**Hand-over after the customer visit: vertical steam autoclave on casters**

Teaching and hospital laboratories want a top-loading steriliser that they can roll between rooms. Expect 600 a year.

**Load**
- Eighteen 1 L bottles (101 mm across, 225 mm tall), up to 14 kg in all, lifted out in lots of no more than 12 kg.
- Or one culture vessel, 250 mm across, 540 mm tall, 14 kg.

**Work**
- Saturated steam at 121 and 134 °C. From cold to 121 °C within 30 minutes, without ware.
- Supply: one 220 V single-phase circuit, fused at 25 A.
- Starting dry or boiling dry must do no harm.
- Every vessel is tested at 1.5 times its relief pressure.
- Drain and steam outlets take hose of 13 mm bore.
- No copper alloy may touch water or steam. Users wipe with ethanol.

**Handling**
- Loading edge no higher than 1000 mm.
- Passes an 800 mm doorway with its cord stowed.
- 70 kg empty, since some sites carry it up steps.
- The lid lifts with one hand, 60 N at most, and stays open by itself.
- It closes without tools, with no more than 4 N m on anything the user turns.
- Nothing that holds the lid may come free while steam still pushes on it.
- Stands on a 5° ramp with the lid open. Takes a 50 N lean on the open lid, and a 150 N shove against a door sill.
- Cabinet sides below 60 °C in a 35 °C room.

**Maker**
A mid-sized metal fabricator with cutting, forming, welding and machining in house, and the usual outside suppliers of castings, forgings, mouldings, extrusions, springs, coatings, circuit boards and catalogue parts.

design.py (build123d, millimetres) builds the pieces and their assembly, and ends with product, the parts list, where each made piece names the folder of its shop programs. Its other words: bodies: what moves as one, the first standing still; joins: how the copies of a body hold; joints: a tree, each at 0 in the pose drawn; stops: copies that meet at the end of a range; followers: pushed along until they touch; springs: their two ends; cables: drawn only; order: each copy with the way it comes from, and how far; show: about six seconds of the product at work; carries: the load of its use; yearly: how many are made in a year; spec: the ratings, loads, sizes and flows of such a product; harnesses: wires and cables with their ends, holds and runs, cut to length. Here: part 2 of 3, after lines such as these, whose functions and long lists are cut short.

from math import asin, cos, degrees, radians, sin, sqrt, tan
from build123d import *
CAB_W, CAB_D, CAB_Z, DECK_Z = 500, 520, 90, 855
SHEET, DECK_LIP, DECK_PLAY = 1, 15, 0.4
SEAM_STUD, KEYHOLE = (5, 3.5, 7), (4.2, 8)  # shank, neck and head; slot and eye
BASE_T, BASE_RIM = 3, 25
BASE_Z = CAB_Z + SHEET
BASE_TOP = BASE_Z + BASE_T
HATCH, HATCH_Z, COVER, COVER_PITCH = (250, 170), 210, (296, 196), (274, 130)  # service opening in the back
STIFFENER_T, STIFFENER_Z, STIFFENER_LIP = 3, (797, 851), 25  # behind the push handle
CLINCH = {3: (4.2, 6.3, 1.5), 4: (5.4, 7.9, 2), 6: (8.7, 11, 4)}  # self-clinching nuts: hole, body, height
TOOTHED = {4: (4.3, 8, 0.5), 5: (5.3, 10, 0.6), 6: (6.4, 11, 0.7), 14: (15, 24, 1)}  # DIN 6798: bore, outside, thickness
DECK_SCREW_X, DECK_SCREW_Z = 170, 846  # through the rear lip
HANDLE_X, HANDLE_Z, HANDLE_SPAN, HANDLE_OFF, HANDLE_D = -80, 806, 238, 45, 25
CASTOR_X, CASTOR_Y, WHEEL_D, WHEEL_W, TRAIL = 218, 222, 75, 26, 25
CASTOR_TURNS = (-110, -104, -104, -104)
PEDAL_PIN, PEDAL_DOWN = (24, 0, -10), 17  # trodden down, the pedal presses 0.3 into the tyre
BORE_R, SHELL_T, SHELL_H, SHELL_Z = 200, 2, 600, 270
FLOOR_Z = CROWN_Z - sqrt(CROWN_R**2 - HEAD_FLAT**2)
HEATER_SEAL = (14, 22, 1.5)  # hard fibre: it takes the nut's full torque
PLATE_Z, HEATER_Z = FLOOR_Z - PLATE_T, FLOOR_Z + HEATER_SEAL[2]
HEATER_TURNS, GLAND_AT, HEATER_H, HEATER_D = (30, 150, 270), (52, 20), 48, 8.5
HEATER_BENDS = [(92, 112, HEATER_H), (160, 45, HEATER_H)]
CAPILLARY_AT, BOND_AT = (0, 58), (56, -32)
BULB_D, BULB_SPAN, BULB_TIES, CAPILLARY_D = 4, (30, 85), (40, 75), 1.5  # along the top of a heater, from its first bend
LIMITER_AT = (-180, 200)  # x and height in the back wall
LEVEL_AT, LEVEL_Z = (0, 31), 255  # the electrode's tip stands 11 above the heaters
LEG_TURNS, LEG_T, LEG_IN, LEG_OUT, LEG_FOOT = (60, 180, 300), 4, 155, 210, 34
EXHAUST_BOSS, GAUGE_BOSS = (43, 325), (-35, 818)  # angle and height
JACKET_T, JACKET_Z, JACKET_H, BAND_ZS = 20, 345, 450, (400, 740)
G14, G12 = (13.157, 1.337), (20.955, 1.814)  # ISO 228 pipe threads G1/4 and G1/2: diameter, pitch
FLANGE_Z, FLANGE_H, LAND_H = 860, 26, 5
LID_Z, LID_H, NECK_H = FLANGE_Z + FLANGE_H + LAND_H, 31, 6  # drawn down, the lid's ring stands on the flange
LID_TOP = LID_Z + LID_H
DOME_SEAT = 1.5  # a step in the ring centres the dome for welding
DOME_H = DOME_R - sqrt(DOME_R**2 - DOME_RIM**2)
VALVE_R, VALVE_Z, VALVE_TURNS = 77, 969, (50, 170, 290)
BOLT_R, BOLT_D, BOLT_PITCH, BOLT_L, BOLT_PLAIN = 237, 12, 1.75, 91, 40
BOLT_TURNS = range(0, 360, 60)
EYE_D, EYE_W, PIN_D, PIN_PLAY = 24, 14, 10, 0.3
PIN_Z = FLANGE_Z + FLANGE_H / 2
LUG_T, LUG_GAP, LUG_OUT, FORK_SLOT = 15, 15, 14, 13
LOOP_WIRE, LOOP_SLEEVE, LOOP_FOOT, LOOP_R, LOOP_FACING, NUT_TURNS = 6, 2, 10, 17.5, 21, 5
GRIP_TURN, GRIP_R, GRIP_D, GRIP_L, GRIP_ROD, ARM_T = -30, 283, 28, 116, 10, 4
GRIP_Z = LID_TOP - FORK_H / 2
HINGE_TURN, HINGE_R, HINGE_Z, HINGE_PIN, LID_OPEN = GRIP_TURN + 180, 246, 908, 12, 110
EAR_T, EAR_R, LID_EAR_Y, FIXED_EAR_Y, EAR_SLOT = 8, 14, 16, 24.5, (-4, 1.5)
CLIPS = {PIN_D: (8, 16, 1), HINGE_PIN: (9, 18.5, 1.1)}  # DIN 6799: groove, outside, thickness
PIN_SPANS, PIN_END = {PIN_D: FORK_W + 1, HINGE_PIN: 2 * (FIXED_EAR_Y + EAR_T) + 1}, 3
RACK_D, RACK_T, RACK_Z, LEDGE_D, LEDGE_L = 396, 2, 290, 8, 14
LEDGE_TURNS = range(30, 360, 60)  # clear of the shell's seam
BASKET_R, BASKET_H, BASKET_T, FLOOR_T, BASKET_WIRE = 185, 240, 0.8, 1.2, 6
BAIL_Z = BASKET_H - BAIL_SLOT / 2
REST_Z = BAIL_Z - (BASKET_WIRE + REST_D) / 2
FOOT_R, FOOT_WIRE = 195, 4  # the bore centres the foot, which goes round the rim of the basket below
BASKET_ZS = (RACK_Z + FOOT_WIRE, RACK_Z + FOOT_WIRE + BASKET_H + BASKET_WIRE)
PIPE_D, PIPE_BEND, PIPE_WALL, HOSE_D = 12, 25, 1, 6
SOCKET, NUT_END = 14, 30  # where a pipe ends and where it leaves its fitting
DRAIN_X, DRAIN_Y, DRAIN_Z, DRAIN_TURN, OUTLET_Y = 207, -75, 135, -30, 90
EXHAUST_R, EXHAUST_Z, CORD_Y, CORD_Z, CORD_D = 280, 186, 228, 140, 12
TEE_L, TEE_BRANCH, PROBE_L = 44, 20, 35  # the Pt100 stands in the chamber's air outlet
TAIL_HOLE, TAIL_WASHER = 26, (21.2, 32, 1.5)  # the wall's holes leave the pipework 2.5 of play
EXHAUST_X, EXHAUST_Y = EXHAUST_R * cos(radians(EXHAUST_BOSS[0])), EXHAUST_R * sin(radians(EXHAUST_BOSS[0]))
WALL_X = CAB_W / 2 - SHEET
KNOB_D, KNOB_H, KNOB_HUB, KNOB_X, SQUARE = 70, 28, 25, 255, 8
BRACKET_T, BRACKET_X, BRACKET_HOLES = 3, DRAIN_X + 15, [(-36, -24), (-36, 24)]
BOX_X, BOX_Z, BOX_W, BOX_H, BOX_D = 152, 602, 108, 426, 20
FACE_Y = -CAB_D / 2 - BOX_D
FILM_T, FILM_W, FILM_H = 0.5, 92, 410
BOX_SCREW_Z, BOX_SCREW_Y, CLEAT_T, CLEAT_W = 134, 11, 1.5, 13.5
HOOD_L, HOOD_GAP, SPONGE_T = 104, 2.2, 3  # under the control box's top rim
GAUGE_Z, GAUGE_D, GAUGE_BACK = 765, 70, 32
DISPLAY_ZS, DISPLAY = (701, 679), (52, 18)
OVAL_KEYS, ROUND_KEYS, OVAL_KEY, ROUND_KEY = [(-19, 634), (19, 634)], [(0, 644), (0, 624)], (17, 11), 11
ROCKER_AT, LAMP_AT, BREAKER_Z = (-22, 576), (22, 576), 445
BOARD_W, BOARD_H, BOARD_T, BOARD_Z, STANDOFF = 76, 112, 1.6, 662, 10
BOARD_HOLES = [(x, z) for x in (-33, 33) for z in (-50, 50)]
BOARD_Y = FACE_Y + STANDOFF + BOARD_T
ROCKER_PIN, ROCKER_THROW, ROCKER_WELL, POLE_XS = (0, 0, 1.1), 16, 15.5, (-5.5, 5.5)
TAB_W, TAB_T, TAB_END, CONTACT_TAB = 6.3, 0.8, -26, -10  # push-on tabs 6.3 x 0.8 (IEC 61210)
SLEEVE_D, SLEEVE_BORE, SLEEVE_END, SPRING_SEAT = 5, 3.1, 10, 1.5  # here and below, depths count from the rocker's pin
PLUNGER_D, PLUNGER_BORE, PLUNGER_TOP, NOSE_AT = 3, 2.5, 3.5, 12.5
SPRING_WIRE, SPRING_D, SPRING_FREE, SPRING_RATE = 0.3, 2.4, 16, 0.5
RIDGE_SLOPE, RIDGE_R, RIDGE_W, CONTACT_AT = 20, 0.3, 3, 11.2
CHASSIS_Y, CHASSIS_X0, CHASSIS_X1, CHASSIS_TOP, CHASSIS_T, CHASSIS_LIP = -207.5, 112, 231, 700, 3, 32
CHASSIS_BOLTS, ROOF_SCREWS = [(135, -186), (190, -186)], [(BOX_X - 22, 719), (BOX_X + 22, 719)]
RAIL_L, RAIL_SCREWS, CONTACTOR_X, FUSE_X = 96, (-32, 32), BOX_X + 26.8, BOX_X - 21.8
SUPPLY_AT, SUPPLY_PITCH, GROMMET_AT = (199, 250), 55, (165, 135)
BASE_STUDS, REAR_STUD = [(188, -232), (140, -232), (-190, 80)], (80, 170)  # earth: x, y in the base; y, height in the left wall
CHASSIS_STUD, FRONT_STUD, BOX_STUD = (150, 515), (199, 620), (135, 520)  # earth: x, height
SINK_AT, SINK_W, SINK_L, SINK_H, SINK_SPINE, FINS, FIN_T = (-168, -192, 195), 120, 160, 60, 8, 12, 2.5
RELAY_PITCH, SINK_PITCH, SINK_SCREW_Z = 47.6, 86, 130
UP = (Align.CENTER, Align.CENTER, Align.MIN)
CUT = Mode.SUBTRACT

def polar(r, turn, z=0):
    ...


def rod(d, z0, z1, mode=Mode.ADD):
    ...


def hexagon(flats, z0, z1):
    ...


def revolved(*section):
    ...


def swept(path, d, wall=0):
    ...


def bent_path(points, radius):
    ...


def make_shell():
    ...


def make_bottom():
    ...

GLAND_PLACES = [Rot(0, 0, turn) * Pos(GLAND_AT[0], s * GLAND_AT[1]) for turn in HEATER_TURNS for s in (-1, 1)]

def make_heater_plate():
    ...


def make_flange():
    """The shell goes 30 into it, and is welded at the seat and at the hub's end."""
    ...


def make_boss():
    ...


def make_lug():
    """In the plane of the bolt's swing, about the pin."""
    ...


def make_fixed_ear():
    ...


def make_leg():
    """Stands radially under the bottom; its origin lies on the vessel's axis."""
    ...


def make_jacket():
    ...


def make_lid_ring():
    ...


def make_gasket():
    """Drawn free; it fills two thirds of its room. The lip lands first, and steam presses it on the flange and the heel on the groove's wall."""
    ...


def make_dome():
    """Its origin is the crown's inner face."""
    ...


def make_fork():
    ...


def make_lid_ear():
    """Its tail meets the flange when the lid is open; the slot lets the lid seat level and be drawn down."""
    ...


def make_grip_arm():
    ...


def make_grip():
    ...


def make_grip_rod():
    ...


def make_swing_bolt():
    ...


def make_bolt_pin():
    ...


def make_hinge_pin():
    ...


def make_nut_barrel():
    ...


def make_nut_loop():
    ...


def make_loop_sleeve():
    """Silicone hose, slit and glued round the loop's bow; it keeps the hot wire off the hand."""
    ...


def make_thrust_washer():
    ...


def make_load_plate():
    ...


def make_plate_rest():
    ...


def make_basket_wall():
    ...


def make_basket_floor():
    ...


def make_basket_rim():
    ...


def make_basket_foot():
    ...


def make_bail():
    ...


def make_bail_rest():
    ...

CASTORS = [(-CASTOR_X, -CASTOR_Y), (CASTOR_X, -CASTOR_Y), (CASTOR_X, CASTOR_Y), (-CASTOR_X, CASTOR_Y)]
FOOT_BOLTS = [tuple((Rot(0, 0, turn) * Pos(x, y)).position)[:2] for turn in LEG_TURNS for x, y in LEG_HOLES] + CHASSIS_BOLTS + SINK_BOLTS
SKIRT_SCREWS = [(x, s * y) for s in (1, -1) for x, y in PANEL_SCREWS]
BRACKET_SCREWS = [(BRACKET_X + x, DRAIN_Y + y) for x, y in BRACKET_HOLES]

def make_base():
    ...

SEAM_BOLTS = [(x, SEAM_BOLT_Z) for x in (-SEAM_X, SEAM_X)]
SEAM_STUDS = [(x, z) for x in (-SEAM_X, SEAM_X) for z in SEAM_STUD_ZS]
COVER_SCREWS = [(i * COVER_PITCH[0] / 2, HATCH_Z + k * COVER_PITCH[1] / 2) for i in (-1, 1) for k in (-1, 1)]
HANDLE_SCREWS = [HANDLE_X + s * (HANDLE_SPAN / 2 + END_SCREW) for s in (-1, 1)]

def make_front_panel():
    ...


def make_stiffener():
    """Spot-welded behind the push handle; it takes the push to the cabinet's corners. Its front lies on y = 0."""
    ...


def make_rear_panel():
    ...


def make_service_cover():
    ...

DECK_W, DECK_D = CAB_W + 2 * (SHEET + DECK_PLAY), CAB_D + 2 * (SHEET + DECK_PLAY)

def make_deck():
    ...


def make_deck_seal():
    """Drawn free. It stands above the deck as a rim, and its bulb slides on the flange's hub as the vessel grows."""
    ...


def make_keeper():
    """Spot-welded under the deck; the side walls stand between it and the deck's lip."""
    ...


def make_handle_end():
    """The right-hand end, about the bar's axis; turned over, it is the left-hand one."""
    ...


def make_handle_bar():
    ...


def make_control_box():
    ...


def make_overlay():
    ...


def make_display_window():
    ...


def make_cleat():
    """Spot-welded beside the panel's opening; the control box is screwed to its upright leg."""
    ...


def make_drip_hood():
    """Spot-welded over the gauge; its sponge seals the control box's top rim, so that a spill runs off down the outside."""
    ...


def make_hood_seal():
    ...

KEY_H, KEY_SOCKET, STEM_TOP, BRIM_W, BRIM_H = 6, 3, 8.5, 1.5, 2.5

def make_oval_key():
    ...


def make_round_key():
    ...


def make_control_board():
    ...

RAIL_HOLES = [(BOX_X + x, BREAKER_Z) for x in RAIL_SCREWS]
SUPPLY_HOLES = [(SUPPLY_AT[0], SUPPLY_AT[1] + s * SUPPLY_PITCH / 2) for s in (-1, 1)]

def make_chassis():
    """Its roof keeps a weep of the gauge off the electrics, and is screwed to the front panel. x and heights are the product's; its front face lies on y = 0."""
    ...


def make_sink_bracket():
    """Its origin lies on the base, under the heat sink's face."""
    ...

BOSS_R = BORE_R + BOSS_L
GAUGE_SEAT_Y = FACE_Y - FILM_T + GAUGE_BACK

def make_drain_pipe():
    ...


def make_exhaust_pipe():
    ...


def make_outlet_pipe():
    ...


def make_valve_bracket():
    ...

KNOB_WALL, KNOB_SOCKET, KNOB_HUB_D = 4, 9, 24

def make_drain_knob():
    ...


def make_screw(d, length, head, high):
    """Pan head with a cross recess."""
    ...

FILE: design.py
def make_button_screw(length):
    with BuildPart() as screw:  # ISO 7380 M6
        add(revolved((0, -length), (3, -length), (3, 0), (5.25, 0), (5.25, 0.8), (4.3, 2.3), (2.8, 3.3), (0, 3.3)))
        with BuildSketch(Plane.XY.offset(3.3)):
            RegularPolygon(2, 6, major_radius=False)
        extrude(amount=-2.1, mode=CUT)
    return screw.part


def make_hex_bolt(d, length, flats, high):
    with BuildPart() as bolt:  # ISO 4017
        hexagon(flats, 0, high)
        rod(d, -length, 0)
    return bolt.part


def make_nut(d, flats, high):
    with BuildPart() as nut:
        hexagon(flats, 0, high)
        rod(d, 0, high, CUT)
    return nut.part


def make_ring(bore, outside, high):
    with BuildPart() as ring:
        rod(outside, 0, high)
        rod(bore, 0, high, CUT)
    return ring.part


def make_clip(d):
    groove, outside, t = CLIPS[d]
    with BuildPart() as clip:
        with BuildSketch():
            Circle(outside / 2)
            Circle(groove / 2, mode=CUT)
            Rectangle(outside, 0.85 * groove, align=(Align.MIN, Align.CENTER), mode=CUT)
        extrude(amount=t)
    return clip.part


def make_castor_nut():
    with BuildPart() as nut:  # DIN 929 M12
        hexagon(19, 0, 10)
        rod(14.8, -1.3, 0)
        rod(12, -1.3, 10, CUT)
    return nut.part


def make_clinch_nut(d):
    hole, body, high = CLINCH[d]
    return revolved((d / 2, -0.9), (hole / 2, -0.9), (hole / 2, 0), (body / 2, 0), (body / 2, high), (d / 2, high))


def make_seam_stud():
    shank, neck, head = SEAM_STUD
    with BuildPart() as stud:
        rod(shank, -SHEET, 0)
        rod(neck, 0, SHEET + 0.2)
        rod(head, SHEET + 0.2, SHEET + 1.5)
    return stud.part


def make_stud():
    with BuildPart() as stud:
        rod(5, 0, 12)
    return stud.part


# ---------------------------------------------------------------- bought: castor

AXLE = (TRAIL, 0, WHEEL_D / 2 - BASE_Z)


def make_castor_head():
    with BuildPart() as head:
        add(revolved((0, 14), (5, 14), (6, 13), (6, -8), (8.5, -8), (8.5, -10), (0, -10)))
        hexagon(22, -5, 0)
    return head.part


def make_castor_fork():
    with BuildPart() as fork:
        with BuildSketch(Plane.XZ) as cheek:
            Polygon((-16, -5.2), (-16, -14), (TRAIL - 6, AXLE[2] - 10), (TRAIL + 9, AXLE[2] - 10), (TRAIL + 9, -22), (62, -24), (63, -18), (30, -5.2), align=None)
            fillet([*cheek.vertices().group_by(Axis.Y)[0], cheek.vertices().sort_by_distance((TRAIL + 9, -22))[0]], 7)
        extrude(amount=17, both=True)
        with Locations((0, 0, -7.7)):
            Box(200, 30, 100, align=(Align.CENTER, Align.CENTER, Align.MAX), mode=CUT)
        with Locations((19, 0, 0)):
            Box(60, 30, 40, align=(Align.MIN, Align.CENTER, Align.CENTER), mode=CUT)
        rod(38, -7.7, -5.2)
        rod(12.2, -8, 0, CUT)
        with Locations(facing(*PEDAL_PIN)):
            rod(4, -18, 18)
        with Locations(facing(*AXLE)):
            rod(8, -17, 17)
            hexagon(12, 17, 21)
            hexagon(12, -21, -17)
    return fork.part


def make_castor_pedal():
    with BuildPart() as pedal:
        with BuildSketch(Plane.XZ):
            Polygon((24, -12), (66, -17.5), (84, -16), (84, -13.5), (66, -15), (25, -6.5), align=None)
            with Locations((PEDAL_PIN[0], PEDAL_PIN[2])):
                Circle(4)
                Circle(2.1, mode=CUT)
        extrude(amount=14.7, both=True)
        with Locations((52, 0, -14)):
            Box(5, 15, 10, mode=CUT)  # window for the brake's tongue
    return pedal.part


def make_castor_tyre():
    with BuildPart() as tyre:
        Cylinder(WHEEL_D / 2, WHEEL_W)
        fillet(tyre.edges().filter_by(GeomType.CIRCLE), 8)
        Hole(23)
    return tyre.part


def make_castor_hub():
    side = [(4.1, 14.8), (9, 14.8), (18, 12), (19, 10), (21, 10), (21, 13), (23, 13)]
    return revolved(*side, *[(r, -z) for r, z in reversed(side)])


# ---------------------------------------------------------------- bought: fittings and valves

def compression_end(pipe):
    """Neck and nut round a pipe that ends SOCKET from the origin, along z."""
    rod(pipe + 5, 0, NUT_END - 2)
    hexagon(pipe + 8, SOCKET + 2, NUT_END)
    rod(pipe, SOCKET, NUT_END, CUT)


def make_siphon_fitting():
    with BuildPart() as fitting:
        rod(G14[0], -11, 0)
        hexagon(19, 0, 8)
        compression_end(HOSE_D)
        rod(HOSE_D - 2, -11, SOCKET, CUT)
    return fitting.part


def make_exhaust_tee():
    """Air and steam come in along z, pass the Pt100 and leave along x."""
    with BuildPart() as tee:
        rod(G14[0], -11, 0)
        Box(26, 26, TEE_L, align=UP)
        with Locations(sideways(0, 0, TEE_BRANCH)):
            compression_end(PIPE_D)
            rod(10, 0, SOCKET, CUT)
        rod(8, -11, 3, CUT)
        rod(17, 3, TEE_L - 11, CUT)
        rod(G14[0], TEE_L - 11, TEE_L, CUT)
    return tee.part


def make_gauge_fitting():
    with BuildPart() as fitting:
        hexagon(17, 0, 15)
        with Locations((0, 0, 2)):
            compression_end(HOSE_D)
        rod(G14[0], 0, 12, CUT)
        rod(HOSE_D - 2, 0, SOCKET + 2, CUT)
    return fitting.part


def angle_body(leg, male):
    """A pipe comes in along z and a G1/2 thread leaves along x, its shoulder leg from the middle."""
    with BuildPart() as body:
        Box(26, 26, 26)
        compression_end(PIPE_D)
        with Locations(sideways(0, 0, 0)):
            rod(26, 0, leg)
            rod(26 if male else TAIL_WASHER[1], leg - 4, leg)
            rod(G12[0], leg, leg + 11) if male else rod(G12[0], leg - 12, leg, CUT)
            rod(10, -5, leg + 11, CUT)
        rod(10, -5, SOCKET, CUT)
    return body.part


def make_exhaust_valve():
    with BuildPart() as valve:
        add(angle_body(WALL_X - EXHAUST_X, False))
        with Locations(facing(0, 0, 0)):
            rod(19, -20, 0)
            with Locations((0, 0, -36)):
                Box(30, 34, 34)  # coil
            rod(16.1, -34, 7, CUT)
        with Locations(sideways(0, 0, 0)):
            rod(10, 0, 12, CUT)
        rod(10, 0, SOCKET, CUT)
    return valve.part


def make_exhaust_plunger():
    with BuildPart() as plunger:
        with Locations(facing(0, 0, 0)):
            rod(16, -22, 7)
    return plunger.part


def make_drain_valve():
    """Angle ball valve: in from -z, out along y, stem along z."""
    with BuildPart() as valve:
        Box(30, 30, 30)
        rod(18, 15, 22)
        with Locations(Rot(180, 0, 0), Rot(-90, 0, 0)):
            compression_end(PIPE_D)
            rod(10, 0, SOCKET, CUT)
        Sphere(10.05, mode=CUT)
        rod(11.5, 0, 22, CUT)
    return valve.part


def make_drain_ball():
    with BuildPart() as ball:
        Sphere(10)
        rod(11.4, 0, 23)
        with Locations((0, 0, 23)):
            Box(SQUARE, SQUARE, KNOB_SOCKET, align=UP)
        rod(4, 22, 23 + KNOB_SOCKET, CUT)
        with Locations(Rot(180, 0, 0), Rot(0, 90, 0)):
            rod(9, -4.5, 11, CUT)  # drawn shut
    return ball.part


def make_hose_tail():
    with BuildPart() as tail:  # G1/2 to a 13 mm hose
        rod(G12[0], -11, 0)
        hexagon(24, 0, 5)
        add(revolved((0, 5), (6.2, 5), *[p for z in (9, 14, 19) for p in ((6.2, z), (7.2, z))], (6, 24), (0, 24)))
        rod(9.5, -11, 24, CUT)
    return tail.part


def make_lid_valve():
    with BuildPart() as valve:
        rod(21, 6, 37)
        chamfer(valve.edges().sort_by(Axis.Z)[-1], 2)
        hexagon(20, 0, 6)
        rod(G14[0], -11, 0)
        rod(6, -11, 16, CUT)
        rod(10.1, 16, 37, CUT)
        with Locations((0, 0, 22)):
            Cylinder(2.5, 30, rotation=(0, 90, 0), mode=CUT)  # steam leaves here
    return valve.part


def make_safety_stem():
    return revolved((0, 16), (5, 16), (5, 41), (8, 41), (8, 46), (6.5, 48), (0, 48))


def make_vent_cock():
    with BuildPart() as cock:
        add(make_safety_stem())
        rod(5, 16, 24.5, CUT)
        with Locations((0, 0, 22)):
            Cylinder(2.5, 30, rotation=(90, 0, 0), mode=CUT)  # drawn shut
        add(swept(bent_path([(0, 0, 43.5), (14, 0, 43.5), (14, 0, 17), (32, 0, -2)], 3), 3.5))
    return cock.part


def make_vacuum_valve():
    with BuildPart() as valve:
        hexagon(24, 0, 4)
        rod(G14[0], -11, 0)
        rod(16, 4, 26)
    return valve.part


def make_vacuum_cap():
    with BuildPart() as cap:
        rod(27, 11, 33)
        fillet(cap.edges().filter_by(GeomType.CIRCLE), 2)
        rod(16, 11, 26, CUT)
    return cap.part


# ---------------------------------------------------------------- bought: electrics

def make_heater():
    """Its origin lies on the vessel's axis, under the glands' collars."""
    x, y = GLAND_AT
    side = [(x, y, -27), (x, y, HEATER_H), *HEATER_BENDS]
    with BuildPart() as heater:
        add(swept(bent_path(side + [(a, -b, c) for a, b, c in reversed(side)], 18), HEATER_D))
        with Locations((x, -y), (x, y)):
            hexagon(19, 2, 6)
            rod(HEATER_SEAL[1], 0, 2)
            rod(14, -24, 0)
            rod(10, -34, -24)  # ceramic bush
            rod(4, -42, -34)  # M4 terminal stud
            hexagon(7, -39.5, -36.5)
    return heater.part


def make_terminal_boot():
    """Grips a heater's bush and sheds a weep past stud and lug; open below. It is pushed up while the lug is fitted."""
    with BuildPart() as boot:
        rod(18, -45, -27)
        with Locations((0, 0, -45)):
            Box(17, 13, 16, align=(Align.MIN, Align.CENTER, Align.MIN))
            Box(17, 9.5, 14.5, align=(Align.MIN, Align.CENTER, Align.MIN), mode=CUT)
        rod(14.5, -45, -30.5, CUT)
        rod(9.7, -45, -27, CUT)
    return boot.part


def make_probe(d, length):
    """A screw-in sensor: the Pt100, or the level electrode."""
    with BuildPart() as probe:
        rod(d, 0, length)
        rod(G14[0], 0, 11)
        hexagon(17, -7, 0)
        rod(7.5, -30, -7)
    return probe.part


BULB_FROM, BULB_TO = [Vector(bend).rotate(Axis.Z, HEATER_TURNS[0]) + (0, 0, HEATER_Z) for bend in HEATER_BENDS]
BULB = Plane(BULB_FROM, x_dir=(0, 0, 1), z_dir=BULB_TO - BULB_FROM).location  # z along the heater's tube, x up
BULB_UP, CAPILLARY_END = (HEATER_D + BULB_D) / 2, Vector(*CAPILLARY_AT, PLATE_Z - 16)


def make_limiter_bulb():
    """It lies on a heater's sheath, where that is the first to run dry; with the capillary as far as its gland."""
    knee, start = [(BULB * Pos(BULB_UP, 0, along)).position for along in (-24, BULB_SPAN[0] + 1)]
    with BuildPart() as bulb:
        add(swept(bent_path([CAPILLARY_END, (*CAPILLARY_AT, knee.Z), knee, start], 8), CAPILLARY_D))
        with Locations(BULB * Pos(BULB_UP, 0, 0)):
            rod(BULB_D, *BULB_SPAN)
    return bulb.part


def make_bulb_tie():
    with BuildPart() as tie:
        for band, mode in ((0.3, Mode.ADD), (0, CUT)):
            big, small, lean = HEATER_D / 2 + band, BULB_D / 2 + band, 90 - degrees(asin((HEATER_D - BULB_D) / 2 / BULB_UP))
            with BuildSketch():
                Circle(big)
                with Locations((BULB_UP, 0)):
                    Circle(small)
                Polygon(polar(big, -lean), polar(small, -lean) + (BULB_UP, 0), polar(small, lean) + (BULB_UP, 0), polar(big, lean), align=None)
            extrude(amount=2.3, both=True, mode=mode)
    return tie.part


def make_capillary_gland():
    with BuildPart() as gland:
        rod(G14[0], 0, 11)
        hexagon(17, -7, 0)
        rod(10, -9, -7)
        hexagon(12, -16, -9)
        rod(CAPILLARY_D, -16, 11, CUT)
    return gland.part


def make_limiter():
    """Its reset button stands out of the back wall, in the bush that holds it."""
    with BuildPart() as limiter:
        with Locations((0, 0, -30)):
            Box(44, 36, 30, align=UP)
        rod(10, 0, 7)
        rod(5, 7, 10)
        with Locations((-10, 0, -39), (10, 0, -39)):
            Box(6.3, 0.8, 9, align=UP)
    return limiter.part


def make_gauge_case():
    return revolved((0, 1), (29.5, 1), (29.5, 5), (31, 5), (31, 6), (30, 6), (30, 7), (33, 7), (GAUGE_D / 2, 4), (GAUGE_D / 2, 0), (31, 0), (31, -24), (8, -24),
                    (8, -GAUGE_BACK), (G14[0] / 2, -GAUGE_BACK), (G14[0] / 2, -GAUGE_BACK - 11), (0, -GAUGE_BACK - 11))


def make_gauge_dial():
    with BuildPart() as dial:
        rod(59, 1, 1.6)
        with BuildSketch(Plane.XY.offset(1.6)):
            with PolarLocations(25.5, 41, -45, 270, endpoint=True):
                Rectangle(2.5, 0.4)
            with PolarLocations(24.5, 9, -45, 270, endpoint=True):
                Rectangle(4.5, 0.8)
        extrude(amount=-0.3, mode=CUT)
        rod(2, 1, 3.5)
    return dial.part


def make_gauge_pointer():
    with BuildPart() as pointer:
        with BuildSketch(Plane.XY.offset(2)):
            Circle(3)
            Polygon(polar(23, 224.3), polar(23, 225.7), polar(10, 36), polar(10, 54), align=None)
            Circle(1.05, mode=CUT)
        extrude(amount=0.6)
    return pointer.part


def make_gauge_window():
    with BuildPart() as window:
        rod(62, 5, 6)
    return window.part


SLEEVES = [Pos(x, 0) * Pos(ROCKER_PIN) * Rot(180 + ROCKER_THROW / 2, 0, 0) for x in POLE_XS]


def make_rocker_housing():
    with BuildPart() as housing:
        Box(25, 31, 2.2, align=UP)
        chamfer(housing.edges().group_by(Axis.Z)[-1], 0.5)
        with Locations((0, 0, -17)):
            Box(21.7, 28.2, 17, align=UP)
        with BuildSketch(Plane.YZ):  # snap wedges
            Polygon((14, -1.5), (14.7, -1.5), (14, -11), align=None)
            mirror(about=Plane.YZ)
        extrude(amount=5, both=True)
        with Locations((0, 0, -ROCKER_WELL)):
            Box(18.3, 24.2, 2 * ROCKER_WELL, align=UP, mode=CUT)
        with Locations((0, (SLEEVES[0] * Pos(0, -SLEEVE_D / 2, SLEEVE_END)).position.Y, -ROCKER_WELL)):
            Box(18.3, 1.5, 8.5, align=(Align.CENTER, Align.MIN, Align.MIN))  # switched off, the rocker's sleeves lie against this rib
        with Locations(sideways(*ROCKER_PIN)):
            rod(1.3, -10.5, 10.5, CUT)
        with Locations(*[(x, y, TAB_END) for x in POLE_XS for y in (0, CONTACT_TAB)]):
            Box(TAB_W, TAB_T, -TAB_END, align=UP, mode=CUT)
    return housing.part


def make_rocker():
    with BuildPart() as rocker:
        with BuildSketch(Plane.YZ):
            Polygon((-11.3, 0), (-11, -2.5), (11, -0.5), (10.5, 5.5), (0, 2.6), (-11.3, 2.6), align=None)
        extrude(amount=9, both=True)
        with Locations(sideways(*ROCKER_PIN)):
            rod(1.2, -10.4, 10.4)
        with Locations(*SLEEVES):
            rod(SLEEVE_D, 0, SLEEVE_END)
            rod(SLEEVE_BORE, SPRING_SEAT, SLEEVE_END, CUT)
    return rocker.part


def make_rocker_plunger():
    with BuildPart() as plunger:
        rod(PLUNGER_D, PLUNGER_TOP, NOSE_AT)
        with Locations((0, 0, NOSE_AT)):
            Sphere(PLUNGER_D / 2)
        rod(PLUNGER_BORE, PLUNGER_TOP, NOSE_AT, CUT)
    return plunger.part


def make_contact_blade():
    """Its ridge is greased; the plunger's nose rests on one flank or the other."""
    nose, slope = polar(NOSE_AT, ROCKER_THROW / 2 - 90), radians(RIDGE_SLOPE)
    ridge = ROCKER_PIN[2] + nose.Y + nose.X * tan(slope) - PLUNGER_D / 2 / cos(slope)
    with BuildPart() as blade:
        with BuildSketch(Plane.YZ) as section:
            Polygon((0, TAB_END), (TAB_T / 2, TAB_END), (TAB_T / 2, -ROCKER_WELL), (RIDGE_W / 2, -ROCKER_WELL),
                    (RIDGE_W / 2, ridge - RIDGE_W / 2 * tan(slope)), (0, ridge), align=None)
            mirror(about=Plane.YZ)
            fillet(section.vertices().sort_by(Axis.Y)[-1], RIDGE_R)
        extrude(amount=TAB_W / 2, both=True)
    return blade.part


def make_fixed_contact():
    """Switched on, the plunger's side lands on its end."""
    tip = (Pos(0, ROCKER_PIN[2]) * Rot(0, 0, -ROCKER_THROW / 2) * Pos(-PLUNGER_D / 2, -CONTACT_AT)).position
    knee = tip.Y + (tip.X - CONTACT_TAB) * tan(radians(ROCKER_THROW / 2))
    with BuildPart() as contact:
        with BuildSketch(Plane.YZ):
            with BuildLine():
                FilletPolyline((CONTACT_TAB, TAB_END), (CONTACT_TAB, knee), tip, radius=1.5 * TAB_T)
            trace(line_width=TAB_T)
        extrude(amount=TAB_W / 2, both=True)
    return contact.part


def make_lamp_body():
    return revolved((0, 4), (9, 4), (10, 3), (10, 0), (8, 0), (8, -14), (7.5, -14), (7.5, -34), (0, -34))


def make_lamp_lens():
    with BuildPart() as lens:
        rod(16, 4, 9)
        fillet(lens.edges().sort_by(Axis.Z)[-1], 1.5)
    return lens.part


def rail_module(width, depth):
    """Modular device for a 35 mm rail (EN 60715), whose face lies at z = 5.5."""
    with BuildPart() as module:
        Box(width, 85, 49.5, align=UP)
        Box(width, 45, depth, align=UP)
        Box(width, 32, 5.5, align=UP, mode=CUT)
        with Locations((0, 0, 4.3)):
            Box(width, 35.2, 1.2, align=UP, mode=CUT)
    return module.part


TOGGLE_PIN = (0, -6, 71)


def make_breaker():
    with BuildPart() as breaker:
        add(rail_module(35.6, 73.5))
        with Locations((-9, -9, 73.5), (9, -9, 73.5)):
            Box(11, 22, 17, mode=CUT)
        with Locations(sideways(*TOGGLE_PIN)):
            rod(2, -17, 17)
        with Locations((-9, 12, 73.5), (9, 12, 73.5)):
            Box(5, 3, 1, mode=CUT)  # flag windows
    return breaker.part


def make_toggle():
    """About its pin, drawn off."""
    with BuildPart() as toggle:
        with Locations((-9, 0, 0), (9, 0, 0)):
            Cylinder(5, 10.4, rotation=(0, 90, 0))
            with Locations(Rot(42, 0, 0)):
                Box(10.4, 5, 14, align=UP)
        with Locations(Rot(42, 0, 0) * Pos(0, 0, 11)):
            Box(35, 6, 6, align=UP)
        Cylinder(1.05, 40, rotation=(0, 90, 0), mode=CUT)
    return toggle.part


def make_rail():
    with BuildPart() as rail:
        with BuildSketch(Plane.YZ):
            Polygon((0, 0), (13.5, 0), (13.5, 6.5), (17.5, 6.5), (17.5, 7.5), (12.5, 7.5), (12.5, 1), (0, 1), align=None)
            mirror(about=Plane.YZ)
        extrude(amount=RAIL_L / 2, both=True)
        with Locations(*[(x, 0) for x in RAIL_SCREWS]):
            rod(4.5, 0, 1, CUT)
    return rail.part


def make_rail_clip():
    with BuildPart() as clip:
        Box(6, 44, 30, align=UP)
        add(rail_module(6, 50), mode=Mode.INTERSECT)
    return clip.part


def make_fuse_terminal():
    with BuildPart() as terminal:
        Box(8, 72, 48, align=UP)
        add(rail_module(8, 50), mode=Mode.INTERSECT)
    return terminal.part


def make_relay():
    with BuildPart() as relay:
        Box(45, 60, 23, align=UP)
        with Locations((0, -27, 3), (0, 27, 3)):
            Box(10, 17, 20, align=UP, mode=CUT)
        with GridLocations(0, RELAY_PITCH, 1, 2):
            rod(4.5, 0, 3, CUT)
        with Locations(*[(x, y, 15) for x in (-12.7, 12.7) for y in (-27, 27)]):
            Box(11, 17, 8, align=UP, mode=CUT)
        with Locations(*[(x, y, 15) for x in (-12.7, 12.7) for y in (-24, 24)]):
            rod(4, 0, 2)  # terminal screws
            rod(7.5, 2, 4.5)
    return relay.part


SINK_HOLES = [(s * pitch / 2, z) for pitch, z in ((RELAY_PITCH, 0), (SINK_PITCH, SINK_SCREW_Z - SINK_AT[2])) for s in (-1, 1)]


def make_heat_sink():
    """The relay's 23 W leave its base 23 K over the air."""
    with BuildPart() as sink:
        with Locations((0, 0, -SINK_SPINE)):
            Box(SINK_W, SINK_L, SINK_SPINE, align=UP)
        with Locations((0, 0, -SINK_H)), GridLocations((SINK_W - FIN_T) / (FINS - 1), 0, FINS, 1):
            Box(FIN_T, SINK_L, SINK_H, align=UP)
        with Locations(*SINK_HOLES):
            rod(4, -SINK_SPINE - 2, 0, CUT)
    return sink.part


def make_supply():
    with BuildPart() as supply:
        Box(51, 78, 28, align=UP)
        with Locations((0, 39, 14)):
            Box(42, 26, 14, align=UP, mode=CUT)  # over the five screw terminals
        with GridLocations(0, SUPPLY_PITCH, 1, 2):
            rod(3, 0, 4, CUT)
    return supply.part


def make_key_switch():
    with BuildPart() as switch:
        Box(6, 6, 3.5, align=UP)
        rod(3.6, 1.5, 3.5, CUT)
    return switch.part


def make_key_stem():
    with BuildPart() as stem:
        rod(3.5, 1.8, STEM_TOP)
    return stem.part


def make_cord_gland():
    with BuildPart() as gland:
        rod(25, -9, 0)
        hexagon(30, 0, 6)
        rod(25, 6, 10)
        hexagon(30, 10, 21)
        add(revolved((0, 21), (14.5, 21), (13.5, 26), (9, 30), (0, 30)))
        rod(CORD_D, -9, 30, CUT)
    return gland.part


def make_grommet():
    return revolved((9.5, -2), (15, -2), (15, 0), (12.5, 0), (12.5, CHASSIS_T), (15, CHASSIS_T), (15, CHASSIS_T + 2), (9.5, CHASSIS_T + 2))


# ---------------------------------------------------------------- places

def facing(x, y, z):
    """A piece's z points to the front, its y up."""
    return Pos(x, y, z) * Rot(90, 0, 0)


def sideways(x, y, z):
    """A piece's z points to the right."""
    return Pos(x, y, z) * Rot(0, 90, 0)


def radial(r, turn, z):
    """A piece's z points away from the vessel's axis."""
    return Rot(0, 0, turn) * sideways(r, 0, z)


def on_panel(x, z, out=FILM_T):
    return facing(BOX_X + x, FACE_Y - out, z)


def on_back(x, z, out=0):
    """A piece's z points to the back."""
    return facing(x, CAB_D / 2 + out, z) * FLIP


def on_chassis(x, z, out=0):
    return facing(x, CHASSIS_Y - out, z)


FLIP = Rot(180, 0, 0)
PINS = [Rot(0, 0, turn) * facing(BOLT_R, 0, PIN_Z) for turn in BOLT_TURNS]
NUTS = [Pos(polar(BOLT_R, turn, LID_TOP)) * Rot(0, 0, LOOP_FACING) for turn in BOLT_TURNS]
HINGE = Rot(0, 0, HINGE_TURN) * facing(HINGE_R, 0, HINGE_Z)
GRIP = Rot(0, 0, GRIP_TURN) * facing(GRIP_R, 0, GRIP_Z)
VALVES = [Pos(polar(VALVE_R, turn, VALVE_Z)) for turn in VALVE_TURNS]
SAFETY, VENT, VACUUM = VALVES[0] * Rot(0, 0, -35), VALVES[1] * Rot(0, 0, 201), VALVES[2]
SHELL_BOSSES = [radial(BOSS_R, *boss) for boss in (EXHAUST_BOSS, GAUGE_BOSS)]
SWIVELS = [Pos(x, y, BASE_Z) * Rot(0, 0, turn) for (x, y), turn in zip(CASTORS, CASTOR_TURNS)]
DRAIN = sideways(DRAIN_X, DRAIN_Y, DRAIN_Z)
EXHAUST = Pos(EXHAUST_X, EXHAUST_Y, EXHAUST_Z)
PROBE, LIMITER = SHELL_BOSSES[0] * Pos(0, 0, TEE_L) * FLIP, on_back(*LIMITER_AT, -SHEET)
SINK = Pos(SINK_AT) * Rot(0, 0, 180) * Rot(90, 0, 0)
RELAY, SUPPLY = SINK * Rot(0, 0, 90), on_chassis(*SUPPLY_AT)
TAILS = [sideways(CAB_W / 2, y, z) for y, z in ((OUTLET_Y, DRAIN_Z), (EXHAUST_Y, EXHAUST_Z))]
HOOD = on_panel(0, BOX_Z, -BOX_D) * Rot(0, 0, 90) * Pos(BOX_H / 2 - SHEET - HOOD_GAP, 0, 0)
KEYS = [facing(BOX_X + x, BOARD_Y - BOARD_T, z) for x, z in OVAL_KEYS + ROUND_KEYS]
GAUGE, ROCKER, LAMP = on_panel(0, GAUGE_Z), on_panel(*ROCKER_AT), on_panel(*LAMP_AT)
BREAKER, CONTACTOR, FUSE = [on_chassis(x, BREAKER_Z, 2) for x in (BOX_X, CONTACTOR_X, FUSE_X)]
PANEL_BACK = Pos(0, 0, -FILM_T - SHEET) * FLIP
CLEAT_X = BOX_W / 2 - SHEET - 0.2
SIDES = (-1, 1)
DECK_SCREWS = [facing(s * DECK_SCREW_X, DECK_D / 2, DECK_SCREW_Z) * FLIP for s in SIDES]
BOX_SCREWS = [Pos(BOX_X + s * BOX_W / 2, -CAB_D / 2 - BOX_SCREW_Y, BOX_Z + k * BOX_SCREW_Z) * Rot(0, s * 90, 0) for s in SIDES for k in SIDES]
FEET = [Pos(x, y, BASE_TOP + t) for (x, y), t in zip(FOOT_BOLTS, [LEG_T] * 6 + [CHASSIS_T] * 2 + [BRACKET_T] * 2)]
SINK_SEATS, COVER_SEATS = [SINK * Pos(*at, BRACKET_T) for at in SINK_HOLES[2:]], [on_back(*at, SHEET) for at in COVER_SCREWS]
HANDLE_SEATS = [facing(x, SHEET + STIFFENER_T - CAB_D / 2, HANDLE_Z) * FLIP for x in HANDLE_SCREWS]
M4_NUTS = [*[("skirt", "Base-1", Pos(x, y, BASE_TOP)) for x, y in SKIRT_SCREWS],  # what it is for, its sheet, its place
           *[("bracket", "Base-1", Pos(x, y, BASE_Z) * FLIP) for x, y in BRACKET_SCREWS],
           *[("chassis", "Chassis-1", on_chassis(x, z, -CHASSIS_T) * FLIP) for x, z in RAIL_HOLES],
           *[("chassis", "Chassis-1", facing(x, SHEET + CHASSIS_T - CAB_D / 2, z) * FLIP) for x, z in ROOF_SCREWS],
           *[("back", "Rear panel-1", facing(x, CAB_D / 2 - SHEET, z)) for x, z in [(s * DECK_SCREW_X, DECK_SCREW_Z) for s in SIDES] + COVER_SCREWS],
           *[("seam", "Front panel-1", facing(x, -SHEET, z)) for x, z in SEAM_BOLTS]]
EARTHS = [*[("Base-1", Pos(x, y, BASE_TOP), BASE_T) for x, y in BASE_STUDS],  # sheet, its face at the stud, its thickness
          ("Rear panel-1", sideways(-WALL_X, *REAR_STUD), SHEET), ("Chassis-1", on_chassis(*CHASSIS_STUD), CHASSIS_T),
          ("Front panel-1", facing(FRONT_STUD[0], SHEET - CAB_D / 2, FRONT_STUD[1]) * FLIP, SHEET),
          ("Control box-1", facing(BOX_STUD[0], FACE_Y + SHEET, BOX_STUD[1]) * FLIP, SHEET)]
TWO_LUGS = (2, 5)  # studs that take two leads

if __name__ == "__main__":
    lug, fork, boss, leg, bolt, pin = make_lug(), make_fork(), make_boss(), make_leg(), make_swing_bolt(), make_bolt_pin()
    barrel, loop, washer, heater, valve = make_nut_barrel(), make_nut_loop(), make_thrust_washer(), make_heater(), make_lid_valve()
    wall, floor, bail = make_basket_wall(), make_basket_floor(), make_bail()
    m3, (m4, m4x8, m4x10) = make_screw(3, 6, 5.6, 2.4), [make_screw(4, length, 8, 3.1) for length in (6, 8, 10)]
    assembly = Compound(children=[
        Pos(0, 0, BASE_Z) * make_base(),  # Base-1
        Pos(0, 0, SHELL_Z) * make_shell(),  # Shell-1
        Pos(0, 0, FLOOR_Z) * make_bottom(),  # Bottom-1

        Pos(0, 0, PLATE_Z) * make_heater_plate(),  # Heater plate-1
        Pos(0, 0, FLANGE_Z) * make_flange(),  # Flange-1
        *[at * Pos(0, 0, s * (LUG_GAP + LUG_T) / 2) * lug for at in PINS for s in SIDES],  # Lug
        *[HINGE * Pos(0, 0, s * (FIXED_EAR_Y + EAR_T / 2)) * make_fixed_ear() for s in SIDES],  # Fixed ear
        *[at * boss for at in SHELL_BOSSES + VALVES],  # Boss
        *[Pos(0, 0, FLOOR_Z) * Rot(0, 0, turn) * leg for turn in LEG_TURNS],  # Leg
        *[Pos(0, 0, JACKET_Z) * Rot(0, 0, turn) * make_jacket() for turn in (0, 180)],  # Jacket
        *[Pos(0, 0, z) * make_ring(2 * (BORE_R + SHELL_T + JACKET_T), 2 * (BORE_R + SHELL_T + JACKET_T) + 0.6, 8) for z in BAND_ZS],  # Jacket band
        Pos(0, 0, LID_Z) * make_lid_ring(),  # Lid ring-1
        Pos(0, 0, LID_TOP - DOME_SEAT + DOME_H) * make_dome(),  # Dome-1
        Pos(0, 0, LID_Z) * make_gasket(),  # Gasket-1
        *[Rot(0, 0, turn) * Pos(BOLT_R, 0, LID_TOP) * fork for turn in BOLT_TURNS],  # Fork
        *[HINGE * Pos(0, 0, s * (LID_EAR_Y + EAR_T / 2)) * make_lid_ear() for s in SIDES],  # Lid ear
        HINGE * make_hinge_pin(),  # Hinge pin-1
        *[HINGE * Rot(turn, 0, 180) * Pos(0, 0, PIN_SPANS[HINGE_PIN] / 2) * make_clip(HINGE_PIN) for turn in (180, 0)],  # Hinge clip
        *[GRIP * Pos(0, 0, s * (GRIP_L + ARM_T) / 2) * make_grip_arm() for s in SIDES],  # Grip arm
        GRIP * make_grip(),  # Grip-1
        GRIP * make_grip_rod(),  # Grip rod-1
        *[GRIP * Rot(turn, 0, 0) * Pos(0, 0, GRIP_L / 2 + ARM_T) * make_button_screw(12) for turn in (0, 180)],  # Grip screw, thread lock
        SAFETY * valve,  # Safety valve-1
        SAFETY * make_safety_stem(),  # Safety valve stem-1
        VENT * valve,  # Vent valve-1
        VENT * make_vent_cock(),  # Vent cock-1
        VACUUM * make_vacuum_valve(),  # Vacuum valve-1
        VACUUM * make_vacuum_cap(),  # Vacuum valve cap-1
        *[Rot(0, 0, turn) * Pos(BOLT_R, 0, PIN_Z) * bolt for turn in BOLT_TURNS],  # Swing bolt
        *[at * pin for at in PINS],  # Bolt pin
        *[at * Rot(turn, 0, 180) * Pos(0, 0, PIN_SPANS[PIN_D] / 2) * make_clip(PIN_D) for at in PINS for turn in (180, 0)],  # Pin clip
        *[at * barrel for at in NUTS],  # Nut barrel
        *[at * loop for at in NUTS],  # Nut loop
        *[at * make_loop_sleeve() for at in NUTS],  # Loop sleeve
        *[at * washer for at in NUTS],  # Thrust washer
        *[Pos(0, 0, HEATER_Z) * Rot(0, 0, turn) * heater for turn in HEATER_TURNS],  # Heater
        *[at * Pos(0, 0, FLOOR_Z) * make_ring(*HEATER_SEAL) for at in GLAND_PLACES],  # Heater seal
        *[at * Pos(0, 0, PLATE_Z) * FLIP * make_ring(*TOOTHED[14]) for at in GLAND_PLACES],  # Lock washer M14
        *[at * Pos(0, 0, PLATE_Z - TOOTHED[14][2]) * FLIP * make_nut(14, 21, 7) for at in GLAND_PLACES],  # Heater nut
        *[at * Pos(0, 0, HEATER_Z) * make_terminal_boot() for at in GLAND_PLACES],  # Terminal boot
        PROBE * make_probe(3, PROBE_L),  # Probe-1
        Pos(*LEVEL_AT, PLATE_Z) * make_probe(6, LEVEL_Z - PLATE_Z),  # Level electrode-1
        Pos(*CAPILLARY_AT, PLATE_Z) * make_capillary_gland(),  # Capillary gland-1
        Location() * make_limiter_bulb(),  # Cut-out bulb-1
        *[BULB * Pos(0, 0, along) * make_bulb_tie() for along in BULB_TIES],  # Bulb tie
        LIMITER * make_limiter(),  # Thermal cut-out-1
        on_back(*LIMITER_AT) * make_nut(10, 14, 3),  # Cut-out nut-1
        *[at * make_ring(*TOOTHED[4]) for at in (Pos(*BOND_AT, PLATE_Z) * FLIP, *DECK_SCREWS, *SINK_SEATS, *COVER_SEATS)],  # Lock washer M4
        Pos(*BOND_AT, PLATE_Z - 1.5) * FLIP * make_hex_bolt(4, 6, 7, 2.8),  # Earth screw-1
        *[radial(BORE_R - 0.05, turn, RACK_Z - RACK_T - LEDGE_D / 2) * make_plate_rest() for turn in LEDGE_TURNS],  # Plate rest
        Pos(0, 0, RACK_Z) * make_load_plate(),  # Load plate-1
        *[Pos(0, 0, z) * wall for z in BASKET_ZS],  # Basket wall
        *[Pos(0, 0, z) * floor for z in BASKET_ZS],  # Basket floor
        *[Pos(0, 0, z + BASKET_H + BASKET_WIRE / 2) * make_basket_rim() for z in BASKET_ZS],  # Basket rim
        *[Pos(0, 0, z - FOOT_WIRE / 2) * make_basket_foot() for z in BASKET_ZS],  # Basket foot
        *[radial(BASKET_R - BASKET_T - 0.03, turn, z + REST_Z) * make_bail_rest() for z in BASKET_ZS for turn in (90, 270)],  # Bail rest
        *[Pos(0, 0, z + BAIL_Z) * bail for z in BASKET_ZS],  # Bail
        Location() * make_front_panel(),  # Front panel-1
        Pos(0, SHEET - CAB_D / 2, 0) * make_stiffener(),  # Stiffener-1
        Location() * make_rear_panel(),  # Rear panel-1
        *[facing(x, 0, z) * make_seam_stud() for x, z in SEAM_STUDS],  # Seam stud
        *[facing(x, SHEET, z) * FLIP * make_hex_bolt(4, 6, 7, 2.8) for x, z in SEAM_BOLTS],  # Seam bolt
        on_back(0, HATCH_Z) * make_service_cover(),  # Service cover-1
        *[at * Pos(0, 0, TOOTHED[4][2]) * m4 for at in COVER_SEATS],  # Cover screw
        Pos(0, 0, DECK_Z) * make_deck(),  # Deck-1
        Pos(0, 0, DECK_Z) * make_deck_seal(),  # Deck seal-1
        *[Rot(0, 0, turn) * Pos(WALL_X - DECK_PLAY, 0, DECK_Z - SHEET) * make_keeper() for turn in (180, 0)],  # Keeper
        *[at * Pos(0, 0, TOOTHED[4][2]) * m4 for at in DECK_SCREWS],  # Deck screw
        *[Pos(x, y, CAB_Z) * FLIP * m4 for x, y in SKIRT_SCREWS],  # Panel screw
        *[at * Pos(0, 0, TOOTHED[6][2]) * make_hex_bolt(6, 12, 10, 4) for at in FEET],  # Foot bolt
        *[at * make_ring(*TOOTHED[6]) for at in FEET + HANDLE_SEATS],  # Lock washer M6
        *[Pos(x, y, BASE_Z) * FLIP * make_clinch_nut(6) for x, y in FOOT_BOLTS],  # Clinch nut M6
        *[at * make_clinch_nut(4) for _, _, at in M4_NUTS],  # Clinch nut M4
        *[at * Pos(0, 0, CLEAT_X - CLEAT_T - BOX_W / 2) * FLIP * make_clinch_nut(3) for at in BOX_SCREWS],  # Clinch nut M3
        *[Pos(HANDLE_X, -CAB_D / 2 - HANDLE_OFF, HANDLE_Z) * Rot(0, turn, 0) * Pos(HANDLE_SPAN / 2, 0, 0) * make_handle_end() for turn in (180, 0)],  # Handle end
        sideways(HANDLE_X, -CAB_D / 2 - HANDLE_OFF, HANDLE_Z) * make_handle_bar(),  # Handle bar-1
        *[at * Pos(0, 0, TOOTHED[6][2]) * make_button_screw(16) for at in HANDLE_SEATS],  # Handle screw
        *[Pos(x, y, BASE_TOP) * make_castor_nut() for x, y in CASTORS],  # Castor nut
        *[at * make_castor_head() for at in SWIVELS],  # Castor head
        *[at * make_castor_fork() for at in SWIVELS],  # Castor fork
        *[at * make_castor_pedal() for at in SWIVELS],  # Castor pedal
        *[at * facing(*AXLE) * make_castor_hub() for at in SWIVELS],  # Castor hub
        *[at * facing(*AXLE) * make_castor_tyre() for at in SWIVELS],  # Castor tyre
        Rot(0, 0, DRAIN_TURN + 180) * Pos(0, 0, DRAIN_Z) * Rot(0, -90, 0) * angle_body(PLATE_Z - DRAIN_Z, True),  # Drain elbow-1
        Pos(0, 0, DRAIN_Z) * make_drain_pipe(),  # Drain pipe-1
        DRAIN * make_drain_valve(),  # Drain valve-1
        DRAIN * make_drain_ball(),  # Drain valve ball-1
        Pos(BRACKET_X, DRAIN_Y, BASE_TOP) * make_valve_bracket(),  # Valve bracket-1
        sideways(BRACKET_X + BRACKET_T, DRAIN_Y, DRAIN_Z) * make_nut(18, 24, 4),  # Valve nut-1
        *[Pos(x, y, BASE_TOP + BRACKET_T) * m4x8 for x, y in BRACKET_SCREWS],  # Bracket screw
        sideways(KNOB_X, DRAIN_Y, DRAIN_Z) * make_drain_knob(),  # Drain knob-1
        sideways(KNOB_X - KNOB_HUB + KNOB_SOCKET + KNOB_WALL, DRAIN_Y, DRAIN_Z) * make_screw(4, 12, 8, 3.1),  # Knob screw, thread lock-1
        facing(DRAIN_X, (DRAIN_Y + OUTLET_Y) / 2, DRAIN_Z) * make_outlet_pipe(),  # Outlet pipe-1
        facing(DRAIN_X, OUTLET_Y, DRAIN_Z) * angle_body(WALL_X - DRAIN_X, False),  # Outlet elbow-1
        *[at * make_ring(*TAIL_WASHER) for at in TAILS],  # Tail washer
        *[at * Pos(0, 0, TAIL_WASHER[2]) * make_hose_tail() for at in TAILS],  # Hose tail
        SHELL_BOSSES[0] * make_exhaust_tee(),  # Exhaust fitting-1
        Location() * make_exhaust_pipe(),  # Exhaust pipe-1
        EXHAUST * make_exhaust_valve(),  # Exhaust valve-1
        EXHAUST * make_exhaust_plunger(),  # Exhaust valve plunger-1
        SHELL_BOSSES[1] * make_siphon_fitting(),  # Siphon fitting-1
        facing(BOX_X, GAUGE_SEAT_Y, GAUGE_Z) * FLIP * make_gauge_fitting(),  # Gauge fitting-1
        *[on_panel(0, BOX_Z, -BOX_D) * Rot(0, 0, turn) * Pos(CLEAT_X, 0, 0) * make_cleat() for turn in (180, 0)],  # Cleat
        HOOD * make_drip_hood(),  # Drip hood-1
        HOOD * make_hood_seal(),  # Hood seal-1
        on_panel(0, BOX_Z, 0) * make_control_box(),  # Control box-1
        *[at * m3 for at in BOX_SCREWS],  # Box screw
        on_panel(0, BOX_Z, 0) * make_overlay(),  # Overlay-1
        on_panel(0, sum(DISPLAY_ZS) / 2, -SHEET) * make_display_window(),  # Display window-1
        *[on_panel(x, BOARD_Z + z, 0) * FLIP * make_ring(3, 4.2, STANDOFF) for x, z in BOARD_HOLES],  # Standoff
        facing(BOX_X, BOARD_Y, BOARD_Z) * make_control_board(),  # Control board-1
        *[facing(BOX_X + x, BOARD_Y, BOARD_Z + z) * FLIP * m3 for x, z in BOARD_HOLES],  # Board screw
        *[at * make_key_switch() for at in KEYS],  # Key switch
        *[at * make_key_stem() for at in KEYS],  # Key stem
        *[at * Pos(0, 0, STEM_TOP - KEY_SOCKET) * make_oval_key() for at in KEYS[:2]],  # Oval key
        *[at * Pos(0, 0, STEM_TOP - KEY_SOCKET) * make_round_key() for at in KEYS[2:]],  # Round key
        GAUGE * make_gauge_case(),  # Gauge case-1
        GAUGE * make_gauge_dial(),  # Gauge dial-1
        GAUGE * make_gauge_pointer(),  # Gauge pointer-1
        GAUGE * make_gauge_window(),  # Gauge window-1
        GAUGE * PANEL_BACK * make_ring(62, 70, 6),  # Gauge ring nut-1
        ROCKER * make_rocker_housing(),  # Power switch-1
        ROCKER * make_rocker(),  # Power switch rocker-1
        *[ROCKER * at * make_rocker_plunger() for at in SLEEVES],  # Power switch plunger
        *[ROCKER * at * Pos(0, 0, SPRING_SEAT) * make_ring(SPRING_D - 2 * SPRING_WIRE, SPRING_D, NOSE_AT - SPRING_SEAT) for at in SLEEVES],  # Power switch spring
        *[ROCKER * Pos(x, 0) * make_contact_blade() for x in POLE_XS],  # Power switch blade
        *[ROCKER * Pos(x, 0) * make_fixed_contact() for x in POLE_XS],  # Power switch contact
        LAMP * make_lamp_body(),  # Lamp-1
        LAMP * make_lamp_lens(),  # Lamp lens-1
        LAMP * PANEL_BACK * make_nut(16, 19, 4),  # Lamp nut-1
        Pos(0, CHASSIS_Y, 0) * make_chassis(),  # Chassis-1
        *[facing(x, -CAB_D / 2, z) * m4x8 for x, z in ROOF_SCREWS],  # Roof screw
        on_chassis(BOX_X, BREAKER_Z) * make_rail(),  # Rail-1
        *[on_chassis(x, z, 1) * m4 for x, z in RAIL_HOLES],  # Rail screw
        BREAKER * make_breaker(),  # Breaker-1
        BREAKER * Pos(TOGGLE_PIN) * make_toggle(),  # Breaker toggle-1
        CONTACTOR * rail_module(18, 65.5),  # Contactor-1
        FUSE * make_fuse_terminal(),  # Fuse terminal-1
        *[on_chassis(x, BREAKER_Z, 2) * make_rail_clip() for x in (FUSE_X - 7, CONTACTOR_X + 12)],  # Rail end clip
        Pos(*SINK_AT[:2], BASE_TOP) * make_sink_bracket(),  # Sink bracket-1
        SINK * make_heat_sink(),  # Heat sink-1
        *[at * Pos(0, 0, TOOTHED[4][2]) * m4x10 for at in SINK_SEATS],  # Sink screw
        RELAY * make_relay(),  # Solid state relay-1
        *[SINK * Pos(*at, 3) * m4x10 for at in SINK_HOLES[:2]],  # Relay screw
        SUPPLY * make_supply(),  # Power supply-1
        *[on_chassis(x, z, -CHASSIS_T) * FLIP * m3 for x, z in SUPPLY_HOLES],  # Supply screw
        on_chassis(*GROMMET_AT, -CHASSIS_T) * make_grommet(),  # Grommet-1
        *[at * Pos(0, 0, -t) * make_stud() for _, at, t in EARTHS],  # Earth stud
        *[at * make_ring(*TOOTHED[5]) for _, at, _ in EARTHS],  # Earth washer
        *[at * Pos(0, 0, 2.3 if n in TWO_LUGS else 1.8) * Rot(0, 0, 30) * make_nut(5, 8, 4.7) for n, (_, at, _) in enumerate(EARTHS, 1)],  # Earth nut
        sideways(CAB_W / 2, CORD_Y, CORD_Z) * make_cord_gland(),  # Cord gland-1
        sideways(WALL_X, CORD_Y, CORD_Z) * FLIP * make_nut(25, 32, 6),  # Gland nut-1
    ])


# ---------------------------------------------------------------- product

SS, BRIGHT, BRUSHED = "stainless steel 304", "chrome", "stainless steel"


def made(material=SS, finish=BRUSHED, **more):
    return {"material": material, "finish": finish, **more}


def unit(name, material, finish, grams, *threads):
    return {"bought": name, "material": material, "finish": finish, "grams": grams, "threads": list(threads)}


def thread(male, size, start, end):
    """start and end are points, or heights on the z axis."""
    start, end = [p if isinstance(p, tuple) else (0, 0, p) for p in (start, end)]
    return {"male": male, "d": size[0], "pitch": size[1], "from": start, "to": end}


def copies(name, *numbers):
    return [f"{name}-{n}" for n in numbers]


def m4_nuts(*uses):
    return [f"Clinch nut M4-{n}" for n, (use, _, _) in enumerate(M4_NUTS, 1) if use in uses]


def put(what, way=None, travel=40, **more):
    what = [what] if isinstance(what, str) else what
    return {"put": what, **({"from": way, "travel": travel} if way else {}), **more}


def point(place, *at):
    return (place * Pos(*at)).position


def way(place, *along):
    return point(place, *along) - place.position


def joint(name, kind, on, at, axis, span=None, **more):
    """Each moving body has the name of its joint."""
    return {"name": name, "type": kind, "on": on, "moves": name, "at": at, "axis": axis, **({"range": span} if span else {}), **more}


M12, M14 = (BOLT_D, BOLT_PITCH), (14, 1.5)
STUD_14 = thread(True, G14, 0, -11)
